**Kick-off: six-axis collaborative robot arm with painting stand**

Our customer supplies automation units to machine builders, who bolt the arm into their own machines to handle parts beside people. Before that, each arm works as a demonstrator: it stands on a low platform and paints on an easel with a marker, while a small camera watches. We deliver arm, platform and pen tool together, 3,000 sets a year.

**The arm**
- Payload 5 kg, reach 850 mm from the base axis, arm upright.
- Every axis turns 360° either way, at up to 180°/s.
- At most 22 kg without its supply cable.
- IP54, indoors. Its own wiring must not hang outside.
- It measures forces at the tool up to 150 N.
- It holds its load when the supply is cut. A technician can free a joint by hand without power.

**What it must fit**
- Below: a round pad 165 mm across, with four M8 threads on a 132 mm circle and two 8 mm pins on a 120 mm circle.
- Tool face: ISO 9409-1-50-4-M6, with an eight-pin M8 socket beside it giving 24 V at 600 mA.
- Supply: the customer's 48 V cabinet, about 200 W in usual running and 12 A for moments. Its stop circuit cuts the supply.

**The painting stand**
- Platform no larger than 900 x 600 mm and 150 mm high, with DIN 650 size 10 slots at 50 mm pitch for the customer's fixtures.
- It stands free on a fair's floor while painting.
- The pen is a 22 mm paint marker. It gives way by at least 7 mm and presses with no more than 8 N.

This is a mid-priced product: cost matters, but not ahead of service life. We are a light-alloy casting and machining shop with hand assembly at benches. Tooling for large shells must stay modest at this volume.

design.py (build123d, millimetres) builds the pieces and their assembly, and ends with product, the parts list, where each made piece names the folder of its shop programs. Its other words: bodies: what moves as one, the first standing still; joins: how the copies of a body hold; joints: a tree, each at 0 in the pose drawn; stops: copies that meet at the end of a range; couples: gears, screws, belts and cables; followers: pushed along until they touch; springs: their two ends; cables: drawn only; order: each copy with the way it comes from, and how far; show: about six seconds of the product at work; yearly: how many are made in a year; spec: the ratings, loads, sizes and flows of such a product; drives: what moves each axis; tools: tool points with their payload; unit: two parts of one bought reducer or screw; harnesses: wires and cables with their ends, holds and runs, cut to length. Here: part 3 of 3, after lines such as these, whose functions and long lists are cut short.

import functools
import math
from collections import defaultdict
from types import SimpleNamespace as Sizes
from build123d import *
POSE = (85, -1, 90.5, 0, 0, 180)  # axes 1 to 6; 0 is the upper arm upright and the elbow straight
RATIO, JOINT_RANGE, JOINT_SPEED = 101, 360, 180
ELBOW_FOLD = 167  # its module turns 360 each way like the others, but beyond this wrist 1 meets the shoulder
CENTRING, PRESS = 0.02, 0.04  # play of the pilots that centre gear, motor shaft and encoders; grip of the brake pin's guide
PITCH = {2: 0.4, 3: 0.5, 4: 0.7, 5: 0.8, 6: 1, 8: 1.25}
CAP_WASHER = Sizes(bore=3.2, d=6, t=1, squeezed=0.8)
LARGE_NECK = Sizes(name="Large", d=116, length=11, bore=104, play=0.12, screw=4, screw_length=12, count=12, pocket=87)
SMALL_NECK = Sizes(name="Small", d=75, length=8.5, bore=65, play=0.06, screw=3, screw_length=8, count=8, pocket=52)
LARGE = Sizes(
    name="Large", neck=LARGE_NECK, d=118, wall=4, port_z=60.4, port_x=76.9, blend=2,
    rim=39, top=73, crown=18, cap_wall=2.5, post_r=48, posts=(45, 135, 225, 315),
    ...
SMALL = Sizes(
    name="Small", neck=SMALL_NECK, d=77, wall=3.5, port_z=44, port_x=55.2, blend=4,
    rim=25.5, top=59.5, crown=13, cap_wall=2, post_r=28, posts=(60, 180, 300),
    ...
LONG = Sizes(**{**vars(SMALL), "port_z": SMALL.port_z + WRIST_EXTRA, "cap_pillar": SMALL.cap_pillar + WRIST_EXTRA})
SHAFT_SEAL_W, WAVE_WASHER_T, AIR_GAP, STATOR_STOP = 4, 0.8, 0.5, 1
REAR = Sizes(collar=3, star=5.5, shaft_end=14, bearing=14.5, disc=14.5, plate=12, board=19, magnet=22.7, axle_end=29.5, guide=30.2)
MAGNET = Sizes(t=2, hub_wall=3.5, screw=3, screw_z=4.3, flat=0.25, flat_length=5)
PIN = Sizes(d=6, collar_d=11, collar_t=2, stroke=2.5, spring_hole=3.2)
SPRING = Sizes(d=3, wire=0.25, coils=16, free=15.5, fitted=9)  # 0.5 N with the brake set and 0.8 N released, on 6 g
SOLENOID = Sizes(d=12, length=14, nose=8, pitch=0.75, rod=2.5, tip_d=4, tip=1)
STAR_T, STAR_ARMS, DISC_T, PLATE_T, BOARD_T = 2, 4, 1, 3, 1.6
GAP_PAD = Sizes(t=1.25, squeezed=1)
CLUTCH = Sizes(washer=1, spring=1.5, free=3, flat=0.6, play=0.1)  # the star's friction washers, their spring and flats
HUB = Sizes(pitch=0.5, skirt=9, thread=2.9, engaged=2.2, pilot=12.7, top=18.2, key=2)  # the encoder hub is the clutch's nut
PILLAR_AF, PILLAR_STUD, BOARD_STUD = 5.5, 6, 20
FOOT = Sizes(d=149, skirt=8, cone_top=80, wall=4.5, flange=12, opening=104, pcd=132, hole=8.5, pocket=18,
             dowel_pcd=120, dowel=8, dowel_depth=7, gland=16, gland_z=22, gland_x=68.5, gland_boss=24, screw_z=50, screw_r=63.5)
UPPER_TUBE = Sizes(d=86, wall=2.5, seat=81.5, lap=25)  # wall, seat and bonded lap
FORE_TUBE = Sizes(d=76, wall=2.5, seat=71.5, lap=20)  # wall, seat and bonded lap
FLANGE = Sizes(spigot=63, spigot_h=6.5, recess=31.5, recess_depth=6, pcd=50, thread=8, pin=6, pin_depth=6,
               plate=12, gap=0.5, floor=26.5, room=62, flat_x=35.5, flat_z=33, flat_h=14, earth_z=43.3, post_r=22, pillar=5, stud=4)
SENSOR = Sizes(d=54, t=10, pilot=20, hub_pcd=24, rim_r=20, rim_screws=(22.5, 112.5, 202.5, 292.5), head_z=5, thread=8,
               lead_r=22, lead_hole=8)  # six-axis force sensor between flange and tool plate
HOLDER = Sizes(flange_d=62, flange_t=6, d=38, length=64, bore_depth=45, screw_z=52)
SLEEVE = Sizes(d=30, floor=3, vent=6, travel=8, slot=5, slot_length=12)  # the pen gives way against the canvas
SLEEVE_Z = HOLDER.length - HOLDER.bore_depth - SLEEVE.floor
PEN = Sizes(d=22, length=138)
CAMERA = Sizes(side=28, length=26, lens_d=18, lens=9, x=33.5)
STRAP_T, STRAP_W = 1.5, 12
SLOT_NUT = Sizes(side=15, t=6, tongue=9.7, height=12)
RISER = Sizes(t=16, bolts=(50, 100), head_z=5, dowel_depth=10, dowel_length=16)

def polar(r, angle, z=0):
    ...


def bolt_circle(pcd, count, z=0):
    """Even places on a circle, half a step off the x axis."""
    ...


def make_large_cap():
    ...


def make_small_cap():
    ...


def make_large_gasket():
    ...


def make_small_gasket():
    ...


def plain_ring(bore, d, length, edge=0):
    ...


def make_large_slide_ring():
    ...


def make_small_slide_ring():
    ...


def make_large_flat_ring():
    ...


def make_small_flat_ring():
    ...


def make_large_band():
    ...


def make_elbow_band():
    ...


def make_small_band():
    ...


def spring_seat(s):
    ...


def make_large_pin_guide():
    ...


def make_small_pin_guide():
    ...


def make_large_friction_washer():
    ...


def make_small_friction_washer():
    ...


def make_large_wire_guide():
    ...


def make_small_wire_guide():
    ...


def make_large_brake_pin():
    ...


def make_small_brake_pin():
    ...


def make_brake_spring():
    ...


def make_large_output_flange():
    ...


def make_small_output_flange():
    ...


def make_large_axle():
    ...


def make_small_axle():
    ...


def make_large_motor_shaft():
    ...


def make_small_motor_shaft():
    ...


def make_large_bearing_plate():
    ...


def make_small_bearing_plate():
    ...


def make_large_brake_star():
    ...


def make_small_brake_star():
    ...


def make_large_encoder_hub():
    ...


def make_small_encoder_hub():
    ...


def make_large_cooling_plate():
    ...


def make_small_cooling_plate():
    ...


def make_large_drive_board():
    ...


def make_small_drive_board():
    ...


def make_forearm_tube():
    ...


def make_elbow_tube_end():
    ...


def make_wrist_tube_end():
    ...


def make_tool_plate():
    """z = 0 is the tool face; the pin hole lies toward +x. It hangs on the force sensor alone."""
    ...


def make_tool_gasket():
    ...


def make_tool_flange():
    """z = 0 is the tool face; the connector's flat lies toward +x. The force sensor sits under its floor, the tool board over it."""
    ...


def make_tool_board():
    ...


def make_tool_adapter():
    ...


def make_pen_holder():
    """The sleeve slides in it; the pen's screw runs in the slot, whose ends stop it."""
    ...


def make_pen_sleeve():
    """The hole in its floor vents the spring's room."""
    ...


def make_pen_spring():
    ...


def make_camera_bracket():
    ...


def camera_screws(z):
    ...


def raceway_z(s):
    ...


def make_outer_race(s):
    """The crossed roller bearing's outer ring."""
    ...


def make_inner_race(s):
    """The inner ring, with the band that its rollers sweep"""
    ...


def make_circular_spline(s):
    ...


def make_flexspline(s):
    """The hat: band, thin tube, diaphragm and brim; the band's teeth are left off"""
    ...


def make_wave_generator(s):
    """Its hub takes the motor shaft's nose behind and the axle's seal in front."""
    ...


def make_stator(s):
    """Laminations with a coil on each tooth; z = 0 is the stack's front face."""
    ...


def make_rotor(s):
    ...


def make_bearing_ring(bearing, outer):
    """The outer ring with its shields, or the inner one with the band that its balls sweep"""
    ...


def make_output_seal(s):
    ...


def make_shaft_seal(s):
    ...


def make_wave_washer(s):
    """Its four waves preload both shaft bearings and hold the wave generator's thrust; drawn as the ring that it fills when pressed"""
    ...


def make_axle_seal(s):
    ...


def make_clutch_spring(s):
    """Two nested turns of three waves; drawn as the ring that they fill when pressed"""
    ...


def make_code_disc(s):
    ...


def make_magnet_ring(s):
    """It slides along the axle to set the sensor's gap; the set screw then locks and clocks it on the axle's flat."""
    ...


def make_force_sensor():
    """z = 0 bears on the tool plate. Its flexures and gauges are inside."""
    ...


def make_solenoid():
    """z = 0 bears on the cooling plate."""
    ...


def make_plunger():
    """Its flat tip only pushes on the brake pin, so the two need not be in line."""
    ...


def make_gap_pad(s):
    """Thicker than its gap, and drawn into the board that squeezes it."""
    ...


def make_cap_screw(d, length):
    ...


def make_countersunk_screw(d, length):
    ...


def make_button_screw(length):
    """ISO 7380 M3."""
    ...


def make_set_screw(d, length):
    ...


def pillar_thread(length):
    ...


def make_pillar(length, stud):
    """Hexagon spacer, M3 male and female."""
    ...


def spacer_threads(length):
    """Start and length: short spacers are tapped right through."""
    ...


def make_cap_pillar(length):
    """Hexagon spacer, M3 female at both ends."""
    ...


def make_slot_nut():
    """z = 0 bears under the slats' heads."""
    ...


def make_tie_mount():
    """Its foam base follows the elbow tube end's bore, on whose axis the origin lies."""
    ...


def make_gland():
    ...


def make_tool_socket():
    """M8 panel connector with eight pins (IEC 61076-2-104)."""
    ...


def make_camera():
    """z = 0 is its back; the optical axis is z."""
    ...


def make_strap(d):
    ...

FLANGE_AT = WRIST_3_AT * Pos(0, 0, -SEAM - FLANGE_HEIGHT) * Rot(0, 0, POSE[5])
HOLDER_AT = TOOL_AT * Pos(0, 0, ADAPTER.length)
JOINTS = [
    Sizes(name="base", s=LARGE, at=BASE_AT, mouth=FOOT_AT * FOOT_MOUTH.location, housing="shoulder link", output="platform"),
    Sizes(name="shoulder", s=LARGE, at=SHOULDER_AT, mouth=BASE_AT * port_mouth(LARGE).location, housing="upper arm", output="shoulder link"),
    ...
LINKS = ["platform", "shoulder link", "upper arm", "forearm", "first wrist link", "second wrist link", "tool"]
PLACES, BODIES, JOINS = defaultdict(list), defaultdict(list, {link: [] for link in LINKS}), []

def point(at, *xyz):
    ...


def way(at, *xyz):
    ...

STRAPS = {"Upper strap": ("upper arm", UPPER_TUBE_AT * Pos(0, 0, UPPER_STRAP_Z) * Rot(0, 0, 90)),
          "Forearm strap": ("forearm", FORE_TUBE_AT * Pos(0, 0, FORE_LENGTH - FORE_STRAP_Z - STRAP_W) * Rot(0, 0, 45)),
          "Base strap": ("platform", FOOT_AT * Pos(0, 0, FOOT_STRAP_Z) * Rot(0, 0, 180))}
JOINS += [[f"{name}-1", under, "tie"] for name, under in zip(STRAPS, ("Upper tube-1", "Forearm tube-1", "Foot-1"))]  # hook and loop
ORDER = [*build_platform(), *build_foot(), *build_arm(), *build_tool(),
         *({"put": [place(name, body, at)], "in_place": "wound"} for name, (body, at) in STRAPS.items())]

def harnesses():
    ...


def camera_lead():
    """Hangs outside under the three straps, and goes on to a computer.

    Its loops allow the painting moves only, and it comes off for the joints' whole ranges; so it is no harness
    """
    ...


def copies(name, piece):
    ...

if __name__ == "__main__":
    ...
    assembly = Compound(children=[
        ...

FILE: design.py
        *copies("Forearm tube", make_forearm_tube()),  # Forearm tube
        *copies("Elbow tube end", make_elbow_tube_end()),  # Elbow tube end
        *copies("Wrist tube end", make_wrist_tube_end()),  # Wrist tube end
        *copies("Tool flange", make_tool_flange()),  # Tool flange
        *copies("Tool plate", make_tool_plate()),  # Tool plate
        *copies("Tool gasket", make_tool_gasket()),  # Tool gasket
        *copies("Tool board", make_tool_board()),  # Tool board
        *copies("Large band", make_large_band()),  # Large band
        *copies("Elbow band", make_elbow_band()),  # Elbow band
        *copies("Small band", make_small_band()),  # Small band
        *copies("Large brake pin", make_large_brake_pin()),  # Large brake pin
        *copies("Small brake pin", make_small_brake_pin()),  # Small brake pin
        *copies("Brake spring", make_brake_spring()),  # Brake spring
        *copies("Tool adapter", make_tool_adapter()),  # Tool adapter
        *copies("Pen holder", make_pen_holder()),  # Pen holder
        *copies("Pen sleeve", make_pen_sleeve()),  # Pen sleeve
        *copies("Pen spring", make_pen_spring()),  # Pen spring
        *copies("Camera bracket", make_camera_bracket()),  # Camera bracket
        *copies("Large cap", make_large_cap()),  # Large cap
        *copies("Large gasket", make_large_gasket()),  # Large gasket
        *copies("Large slide ring", make_large_slide_ring()),  # Large slide ring
        *copies("Large flat ring", make_large_flat_ring()),  # Large flat ring
        *copies("Large output flange", make_large_output_flange()),  # Large output flange
        *copies("Large axle", make_large_axle()),  # Large axle
        *copies("Large motor shaft", make_large_motor_shaft()),  # Large motor shaft
        *copies("Large bearing plate", make_large_bearing_plate()),  # Large bearing plate
        *copies("Large brake star", make_large_brake_star()),  # Large brake star
        *copies("Large friction washer", make_large_friction_washer()),  # Large friction washer
        *copies("Large pin guide", make_large_pin_guide()),  # Large pin guide
        *copies("Large wire guide", make_large_wire_guide()),  # Large wire guide
        *copies("Large encoder hub", make_large_encoder_hub()),  # Large encoder hub
        *copies("Large cooling plate", make_large_cooling_plate()),  # Large cooling plate
        *copies("Large drive board", make_large_drive_board()),  # Large drive board
        *copies("Large outer race", make_outer_race(LARGE)),  # Large outer race
        *copies("Large inner race", make_inner_race(LARGE)),  # Large inner race
        *copies("Large circular spline", make_circular_spline(LARGE)),  # Large circular spline
        *copies("Large flexspline", make_flexspline(LARGE)),  # Large flexspline
        *copies("Large wave generator", make_wave_generator(LARGE)),  # Large wave generator
        *copies("Large stator", make_stator(LARGE)),  # Large stator
        *copies("Large rotor", make_rotor(LARGE)),  # Large rotor
        *copies("Large gap pad", make_gap_pad(LARGE)),  # Large gap pad
        *copies("Large front bearing inner", make_bearing_ring(LARGE.front_bearing, outer=False)),  # Large front bearing inner
        *copies("Large front bearing outer", make_bearing_ring(LARGE.front_bearing, outer=True)),  # Large front bearing outer
        *copies("Large rear bearing inner", make_bearing_ring(LARGE.rear_bearing, outer=False)),  # Large rear bearing inner
        *copies("Large rear bearing outer", make_bearing_ring(LARGE.rear_bearing, outer=True)),  # Large rear bearing outer
        *copies("Large axle bearing inner", make_bearing_ring(LARGE.axle_bearing, outer=False)),  # Large axle bearing inner
        *copies("Large axle bearing outer", make_bearing_ring(LARGE.axle_bearing, outer=True)),  # Large axle bearing outer
        *copies("Large output seal", make_output_seal(LARGE)),  # Large output seal
        *copies("Large shaft seal", make_shaft_seal(LARGE)),  # Large shaft seal
        *copies("Large wave washer", make_wave_washer(LARGE)),  # Large wave washer
        *copies("Large axle seal", make_axle_seal(LARGE)),  # Large axle seal
        *copies("Large clutch spring", make_clutch_spring(LARGE)),  # Large clutch spring
        *copies("Large code disc", make_code_disc(LARGE)),  # Large code disc
        *copies("Large magnet ring", make_magnet_ring(LARGE)),  # Large magnet ring
        *copies("Large gear screw", make_cap_screw(LARGE_NECK.screw, LARGE.gear_screw_length)),  # Large gear screw
        *copies("Large output screw", make_cap_screw(LARGE_NECK.screw, LARGE.output_screw_length)),  # Large output screw
        *copies("Large cam screw", make_cap_screw(LARGE.cam_screw, LARGE.cam_screw_length)),  # Large cam screw
        *copies("Small cap", make_small_cap()),  # Small cap
        *copies("Small gasket", make_small_gasket()),  # Small gasket
        *copies("Small slide ring", make_small_slide_ring()),  # Small slide ring
        *copies("Small flat ring", make_small_flat_ring()),  # Small flat ring
        *copies("Small output flange", make_small_output_flange()),  # Small output flange
        *copies("Small axle", make_small_axle()),  # Small axle
        *copies("Small motor shaft", make_small_motor_shaft()),  # Small motor shaft
        *copies("Small bearing plate", make_small_bearing_plate()),  # Small bearing plate
        *copies("Small brake star", make_small_brake_star()),  # Small brake star
        *copies("Small friction washer", make_small_friction_washer()),  # Small friction washer
        *copies("Small pin guide", make_small_pin_guide()),  # Small pin guide
        *copies("Small wire guide", make_small_wire_guide()),  # Small wire guide
        *copies("Small encoder hub", make_small_encoder_hub()),  # Small encoder hub
        *copies("Small cooling plate", make_small_cooling_plate()),  # Small cooling plate
        *copies("Small drive board", make_small_drive_board()),  # Small drive board
        *copies("Small outer race", make_outer_race(SMALL)),  # Small outer race
        *copies("Small inner race", make_inner_race(SMALL)),  # Small inner race
        *copies("Small circular spline", make_circular_spline(SMALL)),  # Small circular spline
        *copies("Small flexspline", make_flexspline(SMALL)),  # Small flexspline
        *copies("Small wave generator", make_wave_generator(SMALL)),  # Small wave generator
        *copies("Small stator", make_stator(SMALL)),  # Small stator
        *copies("Small rotor", make_rotor(SMALL)),  # Small rotor
        *copies("Small gap pad", make_gap_pad(SMALL)),  # Small gap pad
        *copies("Small front bearing inner", make_bearing_ring(SMALL.front_bearing, outer=False)),  # Small front bearing inner
        *copies("Small front bearing outer", make_bearing_ring(SMALL.front_bearing, outer=True)),  # Small front bearing outer
        *copies("Small rear bearing inner", make_bearing_ring(SMALL.rear_bearing, outer=False)),  # Small rear bearing inner
        *copies("Small rear bearing outer", make_bearing_ring(SMALL.rear_bearing, outer=True)),  # Small rear bearing outer
        *copies("Small axle bearing inner", make_bearing_ring(SMALL.axle_bearing, outer=False)),  # Small axle bearing inner
        *copies("Small axle bearing outer", make_bearing_ring(SMALL.axle_bearing, outer=True)),  # Small axle bearing outer
        *copies("Small output seal", make_output_seal(SMALL)),  # Small output seal
        *copies("Small shaft seal", make_shaft_seal(SMALL)),  # Small shaft seal
        *copies("Small wave washer", make_wave_washer(SMALL)),  # Small wave washer
        *copies("Small axle seal", make_axle_seal(SMALL)),  # Small axle seal
        *copies("Small clutch spring", make_clutch_spring(SMALL)),  # Small clutch spring
        *copies("Small code disc", make_code_disc(SMALL)),  # Small code disc
        *copies("Small magnet ring", make_magnet_ring(SMALL)),  # Small magnet ring
        *copies("Small gear screw", make_cap_screw(SMALL_NECK.screw, SMALL.gear_screw_length)),  # Small gear screw
        *copies("Small output screw", make_cap_screw(SMALL_NECK.screw, SMALL.output_screw_length)),  # Small output screw
        *copies("Small cam screw", make_cap_screw(SMALL.cam_screw, SMALL.cam_screw_length)),  # Small cam screw
        *copies("Large cap pillar", make_cap_pillar(LARGE.cap_pillar)),  # Large cap pillar
        *copies("Small cap pillar", make_cap_pillar(SMALL.cap_pillar)),  # Small cap pillar
        *copies("Long cap pillar", make_cap_pillar(LONG.cap_pillar)),  # Long cap pillar
        *copies("Plate pillar", make_pillar(REAR.plate, PILLAR_STUD)),  # Plate pillar
        *copies("Tool board pillar", make_pillar(FLANGE.pillar, FLANGE.stud)),  # Tool board pillar
        *copies("Board stud", make_set_screw(3, BOARD_STUD)),  # Board stud
        *copies("Magnet screw", make_set_screw(MAGNET.screw, MAGNET.screw)),  # Magnet screw
        *copies("Solenoid", make_solenoid()),  # Solenoid
        *copies("Solenoid plunger", make_plunger()),  # Solenoid plunger
        *copies("Ring screw M4", make_countersunk_screw(4, LARGE_NECK.screw_length)),  # Ring screw M4
        *copies("Ring screw M3", make_countersunk_screw(3, SMALL_NECK.screw_length)),  # Ring screw M3
        *copies("Tube screw", make_countersunk_screw(3, 6)),  # Tube screw
        *copies("Cap washer", plain_ring(CAP_WASHER.bore, CAP_WASHER.d, CAP_WASHER.t)),  # Cap washer
        *copies("Cap screw", make_button_screw(8)),  # Cap screw
        *copies("Button screw", make_button_screw(5)),  # Button screw
        *copies("Bracket screw", make_button_screw(8)),  # Bracket screw
        *copies("Slat screw", make_cap_screw(6, 12)),  # Slat screw
        *copies("Slot nut", make_slot_nut()),  # Slot nut
        *copies("Riser bolt", make_cap_screw(8, 20)),  # Riser bolt
        *copies("Foot pin", plain_ring(0, FOOT.dowel - CENTRING, RISER.dowel_length, 0.8)),  # Foot pin
        *copies("Foot bolt", make_cap_screw(8, 25)),  # Foot bolt
        *copies("Foot washer", plain_ring(8.4, 16, 1.6)),  # Foot washer
        *copies("Foot earth screw", make_cap_screw(4, 10)),  # Foot earth screw

        *copies("Tie mount", make_tie_mount()),  # Tie mount
        *copies("Cable gland", make_gland()),  # Cable gland
        *copies("Tool socket", make_tool_socket()),  # Tool socket
        *copies("Force sensor", make_force_sensor()),  # Force sensor
        *copies("Sensor screw", make_countersunk_screw(4, 10)),  # Sensor screw
        *copies("Plate screw", make_cap_screw(4, 12)),  # Plate screw
        *copies("Tool pin", plain_ring(0, FLANGE.pin + 0.01, 2 * FLANGE.pin_depth, 0.6)),  # Tool pin
        *copies("Adapter screw", make_cap_screw(6, 16)),  # Adapter screw
        *copies("Holder screw", make_cap_screw(4, 12)),  # Holder screw
        *copies("Pen screw", make_set_screw(4, 8)),  # Pen screw
        *copies("Pen", plain_ring(0, PEN.d, PEN.length, 2)),  # Pen
        *copies("Camera", make_camera()),  # Camera
        *copies("Base strap", make_strap(LARGE_NECK.d)),  # Base strap
        *copies("Upper strap", make_strap(UPPER_TUBE.d)),  # Upper strap
        *copies("Forearm strap", make_strap(FORE_TUBE.d)),  # Forearm strap
    ])


# ================================================================ the product
BAR, CASTING, GREY, BLUE = "aluminium 6061-T6", "aluminium A356", "#85868a paint", "#a9d2ec plastic"


def made(name, material, finish, **more):
    return {name: {"folder": name.lower().replace(" ", "_"), "material": material, "finish": finish, **more}}


def bought(name, what, material, finish, grams, **more):
    return {name: {"bought": what, "material": material, "finish": finish, "grams": grams, **more}}


def thread(male, d, start, length, pitch=None):
    return {"male": male, "d": d, "pitch": pitch or PITCH[d], "from": list(start), "to": [*start[:2], start[2] + length]}


def pillar(name, length, stud):
    """Nickel-plated brass, as heat and earth go through it."""
    return bought(name, f"hexagon spacer M3 x {length}, male and female", "brass", "nickel", round(0.22 * length, 1),
                  threads=[thread(True, 3, (0, 0, 0), -stud), thread(False, 3, (0, 0, length), -pillar_thread(length))])


def cap_pillar(name, length):
    return bought(name, f"hexagon spacer M3 x {length}, female at both ends", "steel", "zinc steel", round(0.17 * length, 1),
                  threads=[thread(False, 3, (0, 0, z), tapped) for z, tapped in spacer_threads(length)])


def ball_bearing(name, bearing, grams):
    what = "ball bearing {}-2RZ with non-contact seals, {} x {} x {}".format(*bearing)
    return {**bought(f"{name} inner", what, "steel", "steel", grams / 2), **bought(f"{name} outer", what, "steel", "steel", grams / 2)}


def module_pieces(s, motor, grams):
    n, screw = s.name, s.neck.screw
    gear = f"strain wave reducer, hat type, size {s.gear_size}, 200 and 202 teeth, with crossed roller bearing"
    return {
        **made(f"{n} housing", CASTING, GREY),
        **made(f"{n} cap", "PP", BLUE),
        **made(f"{n} gasket", "foam", "black rubber"),
        **made(f"{n} slide ring", "PTFE", "#b4b6ba plastic", flexible=True),
        **made(f"{n} flat ring", "rubber NBR", "black rubber"),
        **made(f"{n} band", "rubber NBR", "black rubber"),
        **made(f"{n} output flange", "aluminium 7075-T6", "aluminium"),
        **made(f"{n} axle", "stainless steel 304", "steel"),
        **made(f"{n} motor shaft", "alloy steel 42CrMo4", "steel",
               threads=[thread(True, s.tail_d, (0, 0, s.deck_z + HUB.skirt - 1), HUB.engaged + 1, HUB.pitch)]),
        **made(f"{n} bearing plate", BAR, "aluminium"),
        **made(f"{n} brake star", "steel C45", "blackened steel"),
        **made(f"{n} brake pin", "alloy steel 42CrMo4", "steel"),
        **made(f"{n} pin guide", "alloy steel 42CrMo4", "steel"),
        **made(f"{n} friction washer", "phosphor bronze", "bronze"),
        **made(f"{n} encoder hub", BAR, "aluminium", threads=[thread(False, s.tail_d, (0, 0, HUB.skirt), HUB.thread, HUB.pitch)]),
        **made(f"{n} wire guide", "PA6-GF30", "black plastic"),
        **made(f"{n} cooling plate", "aluminium A380", "aluminium"),
        **made(f"{n} drive board", "FR4", "green"),
        **bought(f"{n} outer race", gear, "steel", "steel", grams.outer_race),
        **bought(f"{n} inner race", gear, "steel", "steel", grams.inner_race,
                 threads=[thread(False, screw, p, 2.5 * screw) for p in bolt_circle(s.output_pcd, s.neck.count, s.race_z)]),
        **bought(f"{n} circular spline", gear, "steel", "blackened steel", grams.spline),
        **bought(f"{n} flexspline", gear, "steel", "steel", grams.flexspline),
        **bought(f"{n} wave generator", gear, "steel", "steel", grams.cam),
        **bought(f"{n} stator", motor, "steel", "copper", grams.stator),
        **bought(f"{n} rotor", motor, "steel", "blackened steel", grams.rotor),
        **ball_bearing(f"{n} front bearing", s.front_bearing, grams.bearings[0]),
        **ball_bearing(f"{n} rear bearing", s.rear_bearing, grams.bearings[1]),
        **ball_bearing(f"{n} axle bearing", s.axle_bearing, grams.bearings[2]),
        **bought(f"{n} output seal", f"thin-section shaft seal {s.seal_d} x {s.seal_od} x {s.seal_w}, made to size", "rubber NBR", "black rubber", grams.seal),
        **bought(f"{n} shaft seal", f"shaft seal {s.front_bearing[1]} x {s.shaft_seal_od} x {SHAFT_SEAL_W}", "rubber NBR", "black rubber", 2),
        **bought(f"{n} wave washer", f"wave spring washer for a bearing of {s.rear_bearing[2]}, strip {s.preload.strip}, free {s.preload.free}, "
                 f"{s.preload.force} N at {WAVE_WASHER_T}", "spring steel", "blackened steel", 1),
        **bought(f"{n} axle seal", f"shaft seal {s.axle_d} x {s.axle_seal_od} x {s.axle_seal_w}", "rubber NBR", "black rubber", 2),
        **bought(f"{n} clutch spring", f"nested wave spring washer {s.tail_d + 3} x {s.star_d}, free {CLUTCH.free}, {s.clutch_force} N at {CLUTCH.spring}",
                 "spring steel", "steel", grams.clutch),
        **bought(f"{n} code disc", f"reflective encoder disc {s.disc_d}, incremental", "aluminium", "chrome", 1.5),
        **bought(f"{n} magnet ring", f"absolute encoder magnet ring {s.magnet_d}, two tracks, on a hub", "steel", "blackened steel", grams.magnet,
                 threads=[{**thread(False, MAGNET.screw, (s.axle_bearing[1] / 2, 0, MAGNET.screw_z), 0),
                           "to": [s.axle_bearing[1] / 2 + MAGNET.hub_wall, 0, MAGNET.screw_z]}]),
        **bought(f"{n} gap pad", f"soft self-adhesive thermal pad {GAP_PAD.t} mm, 3 W/mK", "rubber", "#d9a0b4 plastic", 1),
        f"{n} gear screw": {"bought": f"ISO4762 M{screw}x{s.gear_screw_length}"},
        f"{n} output screw": {"bought": f"ISO4762 M{screw}x{s.output_screw_length}"},
        f"{n} cam screw": {"bought": f"ISO4762 M{s.cam_screw}x{s.cam_screw_length}"},
        **cap_pillar(f"{n} cap pillar", s.cap_pillar)}


def on_pin(j, height):
    return point(j.at, *polar(j.s.pin_r, j.s.pin_angle, j.s.deck_z + height))


def joints_of(k, j):
    """The axis, its motor shaft, the brake star, which slips between its washers when the pin catches it at speed, plunger and pin."""
    axis, pin, coil = way(j.at, 0, 0, 1), on_pin(j, 0), on_pin(j, REAR.board)
    return [{"name": j.name, "type": "hinge", "on": LINKS[k], "moves": LINKS[k + 1], "at": point(j.at, 0, 0, raceway_z(j.s)),
             "axis": axis, "range": [POSE[2] - ELBOW_FOLD, POSE[2] + ELBOW_FOLD] if j.name == "elbow" else [-JOINT_RANGE, JOINT_RANGE]},
            {"name": f"{j.name} motor", "type": "hinge", "on": j.housing, "moves": f"{j.name} rotor",
             "at": point(j.at, 0, 0, j.s.stator_z), "axis": axis},
            {"name": f"{j.name} slip", "type": "hinge", "on": f"{j.name} rotor", "moves": f"{j.name} star",
             "at": point(j.at, 0, 0, j.s.deck_z + REAR.star + STAR_T / 2), "axis": axis, "holds_by": [j.washers[1], j.star]},
            {"name": f"{j.name} solenoid", "type": "slide", "on": j.housing, "moves": f"{j.name} plunger", "at": coil, "axis": axis,
             "range": [0, PIN.stroke], "holds_by": [j.solenoid, j.plunger]},
            {"name": f"{j.name} brake", "type": "slide", "on": j.housing, "moves": f"{j.name} brake pin", "at": pin, "axis": axis,
             "range": [0, PIN.stroke]}]


# The coil gets the whole 48 V for 0.2 s and then 55% of it: at 100 C that is 1.4 N to start against 0.55, and 1.4 N to hold against 0.85.
SOLENOID_UNIT = "tubular push solenoid actuator 24 V 2 W, 48 V for 25% of the time, 2.5 mm stroke, 0.6 N open, 2 N closed"
product = {
    "name": "Six-axis collaborative robot arm",
    "yearly": 3000,
    "pieces": {
        **module_pieces(LARGE, "frameless servo motor 85, 48 V 470 W, 0.14 N m/A, 1.5 N m rated, 2.2 N m peak",
                        Sizes(outer_race=415, inner_race=320, spline=175, flexspline=100, cam=155, stator=600, rotor=190, seal=10, magnet=17,
                              bearings=(29, 22, 4), clutch=3.6)),
        **module_pieces(SMALL, "frameless servo motor 50, 48 V 90 W, 0.12 N m/A, 0.28 N m rated, 0.5 N m peak",
                        Sizes(outer_race=140, inner_race=75, spline=40, flexspline=35, cam=30, stator=125, rotor=38, seal=4, magnet=10,
                              bearings=(18, 8, 2), clutch=0.8)),
        **made("Frame half", "mild steel S235", "#8c939e paint"),
        **made("Cross beam", "mild steel S235", "#8c939e paint"),
        **made("Slat", "aluminium 6063-T6", "aluminium"),
        **made("Riser", BAR, "aluminium"),
        **made("Foot", CASTING, "aluminium"),
        **made("Long housing", CASTING, GREY),
        **made("Elbow bend", CASTING, GREY),
        **made("Upper tube", BAR, "aluminium"),
        **made("Upper tube end", BAR, "aluminium"),
        **made("Forearm tube", BAR, "aluminium"),
        **made("Elbow tube end", BAR, "aluminium"),
        **made("Wrist tube end", BAR, "aluminium"),
        **made("Elbow band", "rubber NBR", "black rubber"),
        **made("Tool flange", BAR, "aluminium"),
        **made("Tool plate", BAR, "aluminium"),
        **made("Tool gasket", "foam", "black rubber"),
        **made("Tool board", "FR4", "green"),
        **made("Brake spring", "spring steel", "steel"),
        **made("Tool adapter", BAR, "#2f7fd0 paint"),
        **made("Pen holder", "acetal (POM)", "white plastic"),
        **made("Pen sleeve", BAR, "aluminium"),
        **made("Pen spring", "spring steel", "steel"),
        **made("Camera bracket", "structural steel S355", "white paint"),
        **bought("Solenoid", SOLENOID_UNIT, "steel", "zinc steel", 9, threads=[thread(True, SOLENOID.nose, (0, 0, 0), -PLATE_T, SOLENOID.pitch)]),
        **bought("Solenoid plunger", SOLENOID_UNIT, "steel", "steel", 1),
        **bought("Force sensor", "six-axis force and torque sensor 54 x 10, 200 N, 15 N m, overload 5 times, 3.3 V 0.2 W, serial, with leads",
                 "stainless steel", "steel", 120, threads=[thread(False, 4, p, 1 - SENSOR.thread) for p in bolt_circle(SENSOR.hub_pcd, 4, SENSOR.t)]),
        **cap_pillar("Long cap pillar", LONG.cap_pillar),
        **pillar("Plate pillar", REAR.plate, PILLAR_STUD),
        **pillar("Tool board pillar", FLANGE.pillar, FLANGE.stud),
        **bought("Cap washer", "sealing washer 3.2 x 6 x 1", "rubber EPDM", "black rubber", 0.03),
        **bought("Tie mount", "self-adhesive cable tie mount 12.5 x 12.5", "PA6", "white plastic", 0.4),
        **bought("Slot nut", "T-slot nut DIN 508 M8 x 10", "steel", "zinc steel", 13, threads=[thread(False, 8, (0, 0, -SLOT_NUT.t), SLOT_NUT.height)]),
        **bought("Tool socket", "M8 panel connector, 8 pins, 30 V 1.5 A, with leads", "brass", "chrome", 4, threads=[thread(True, 8, (0, 0, 0), -6, 1)]),
        **bought("Pen", "paint marker 22 x 145", "PP", "black plastic", 35),
        **bought("Camera", "USB camera 5 V 1 W", "ABS", "black plastic", 40,
                 threads=[thread(False, 3, (x - CAMERA.x, y, 0), 6) for x, y, _ in camera_screws(0)]),
        **{name: {"bought": f"hook-and-loop strap {STRAP_W} x {length}", "material": "fabric", "finish": "white plastic", "grams": 4}
           for name, length in zip(STRAPS, (320, 280, 420))},
        **{name: {"bought": standard} for name, standard in {
            "Ring screw M4": "ISO10642 M4x12", "Ring screw M3": "ISO10642 M3x8", "Tube screw": "ISO10642 M3x6",
            "Cap screw": "ISO7380 M3x8", "Button screw": "ISO7380 M3x5", "Bracket screw": "ISO7380 M3x8",
            "Board stud": "ISO4026 M3x20", "Magnet screw": "ISO4026 M3x3",
            "Slat screw": "ISO4762 M6x12", "Riser bolt": "ISO4762 M8x20", "Foot bolt": "ISO4762 M8x25", "Foot washer": "ISO7089 M8",
            "Foot earth screw": "ISO4762 M4x10", "Cable gland": "GLAND M16", "Tool pin": "ISO2338 6x12", "Foot pin": "ISO2338 8x16",
            "Sensor screw": "ISO10642 M4x10", "Plate screw": "ISO4762 M4x12",
            "Adapter screw": "ISO4762 M6x16", "Holder screw": "ISO4762 M4x12", "Pen screw": "ISO4026 M4x8"}.items()}},
    "bodies": dict(BODIES),
    "joins": JOINS,
    "joints": [*(joint for k, j in enumerate(JOINTS) for joint in joints_of(k, j)),
               {"name": "pen", "type": "slide", "on": "tool", "moves": "pen", "at": point(HOLDER_AT, 0, 0, HOLDER.screw_z),
                "axis": way(HOLDER_AT, 0, 0, -1), "range": [0, SLEEVE.travel]}],
    "followers": [{"joint": f"{j.name} brake", "between": [j.pin, j.plunger], "toward": 1} for j in JOINTS],
    # The flexspline is fixed to the housing, so the circular spline turns with the motor. On axes 1 and 2 it is the housing that moves.
    "couples": [{"follows": f"{j.name} motor", "drive": j.name, "ratio": -RATIO if k < 2 else RATIO,
                 "between": [j.cam, j.flexspline if k < 2 else j.spline], "unit": True} for k, j in enumerate(JOINTS)],
    "stops": [*({"joint": f"{j.name} solenoid", "at": end, "between": [j.plunger, j.solenoid]} for j in JOINTS for end in (0, PIN.stroke)),
              *({"joint": "pen", "at": end, "between": ["Pen screw-1", "Pen holder-1"]} for end in (0, SLEEVE.travel))],
    "springs": [*({"copy": j.spring, "from": [j.housing, on_pin(j, spring_seat(j.s))],
                   "to": [f"{j.name} brake pin", on_pin(j, spring_seat(j.s) + SPRING.fitted)]} for j in JOINTS),
                {"copy": "Pen spring-1", "from": ["tool", point(HOLDER_AT, 0, 0, 0)], "to": ["pen", point(HOLDER_AT, 0, 0, SLEEVE_Z)]}],
    # Motor torque, less 0.16 N m (large) or 0.06 N m (small) for seals and bearings, x 101 x 0.8 (0.75 at the peak and in the small gear):
    # 108 and 154 N m, 16.7 and 33 N m. The small gear's own rating is 14 N m.
    "drives": [{"joint": j.name, "by": [j.stator, j.rotor], "rated": j.s.rated, "peak": j.s.peak, "speed": JOINT_SPEED, "brake": True}
               for j in JOINTS],
    "tools": [{"on": "Tool plate-1", "at": point(FLANGE_AT, 0, 0, 0), "payload_kg": 5}],
    "order": ORDER,
    "harnesses": harnesses(),
    "cables": [camera_lead()],
    "show": [{"move": {"shoulder": -15, "elbow": 15, "wrist 3": -60}, "seconds": 0.7},
             {"move": {"base": 16, "wrist 2": 16, "wrist 3": -120}, "seconds": 0.6},
             {"move": {"base": -14, "shoulder": -22, "elbow": 0, "wrist 1": -22, "wrist 2": -14, "wrist 3": -180}, "seconds": 0.9},
             {"move": {"base": 80, "shoulder": -15, "elbow": -15, "wrist 1": 60, "wrist 2": 0, "wrist 3": 180}, "seconds": 3},
             {"move": {"base": 0, "shoulder": 0, "elbow": 0, "wrist 1": 0, "wrist 2": 0, "wrist 3": 0}, "seconds": 1.5}],
    "spec": {"grams": 49000, "volts": 48, "watts": 200, "ip": 54, "mates": [["Tool plate-1", "PCD 50"], ["Foot-1", "PCD 132"]]},
}
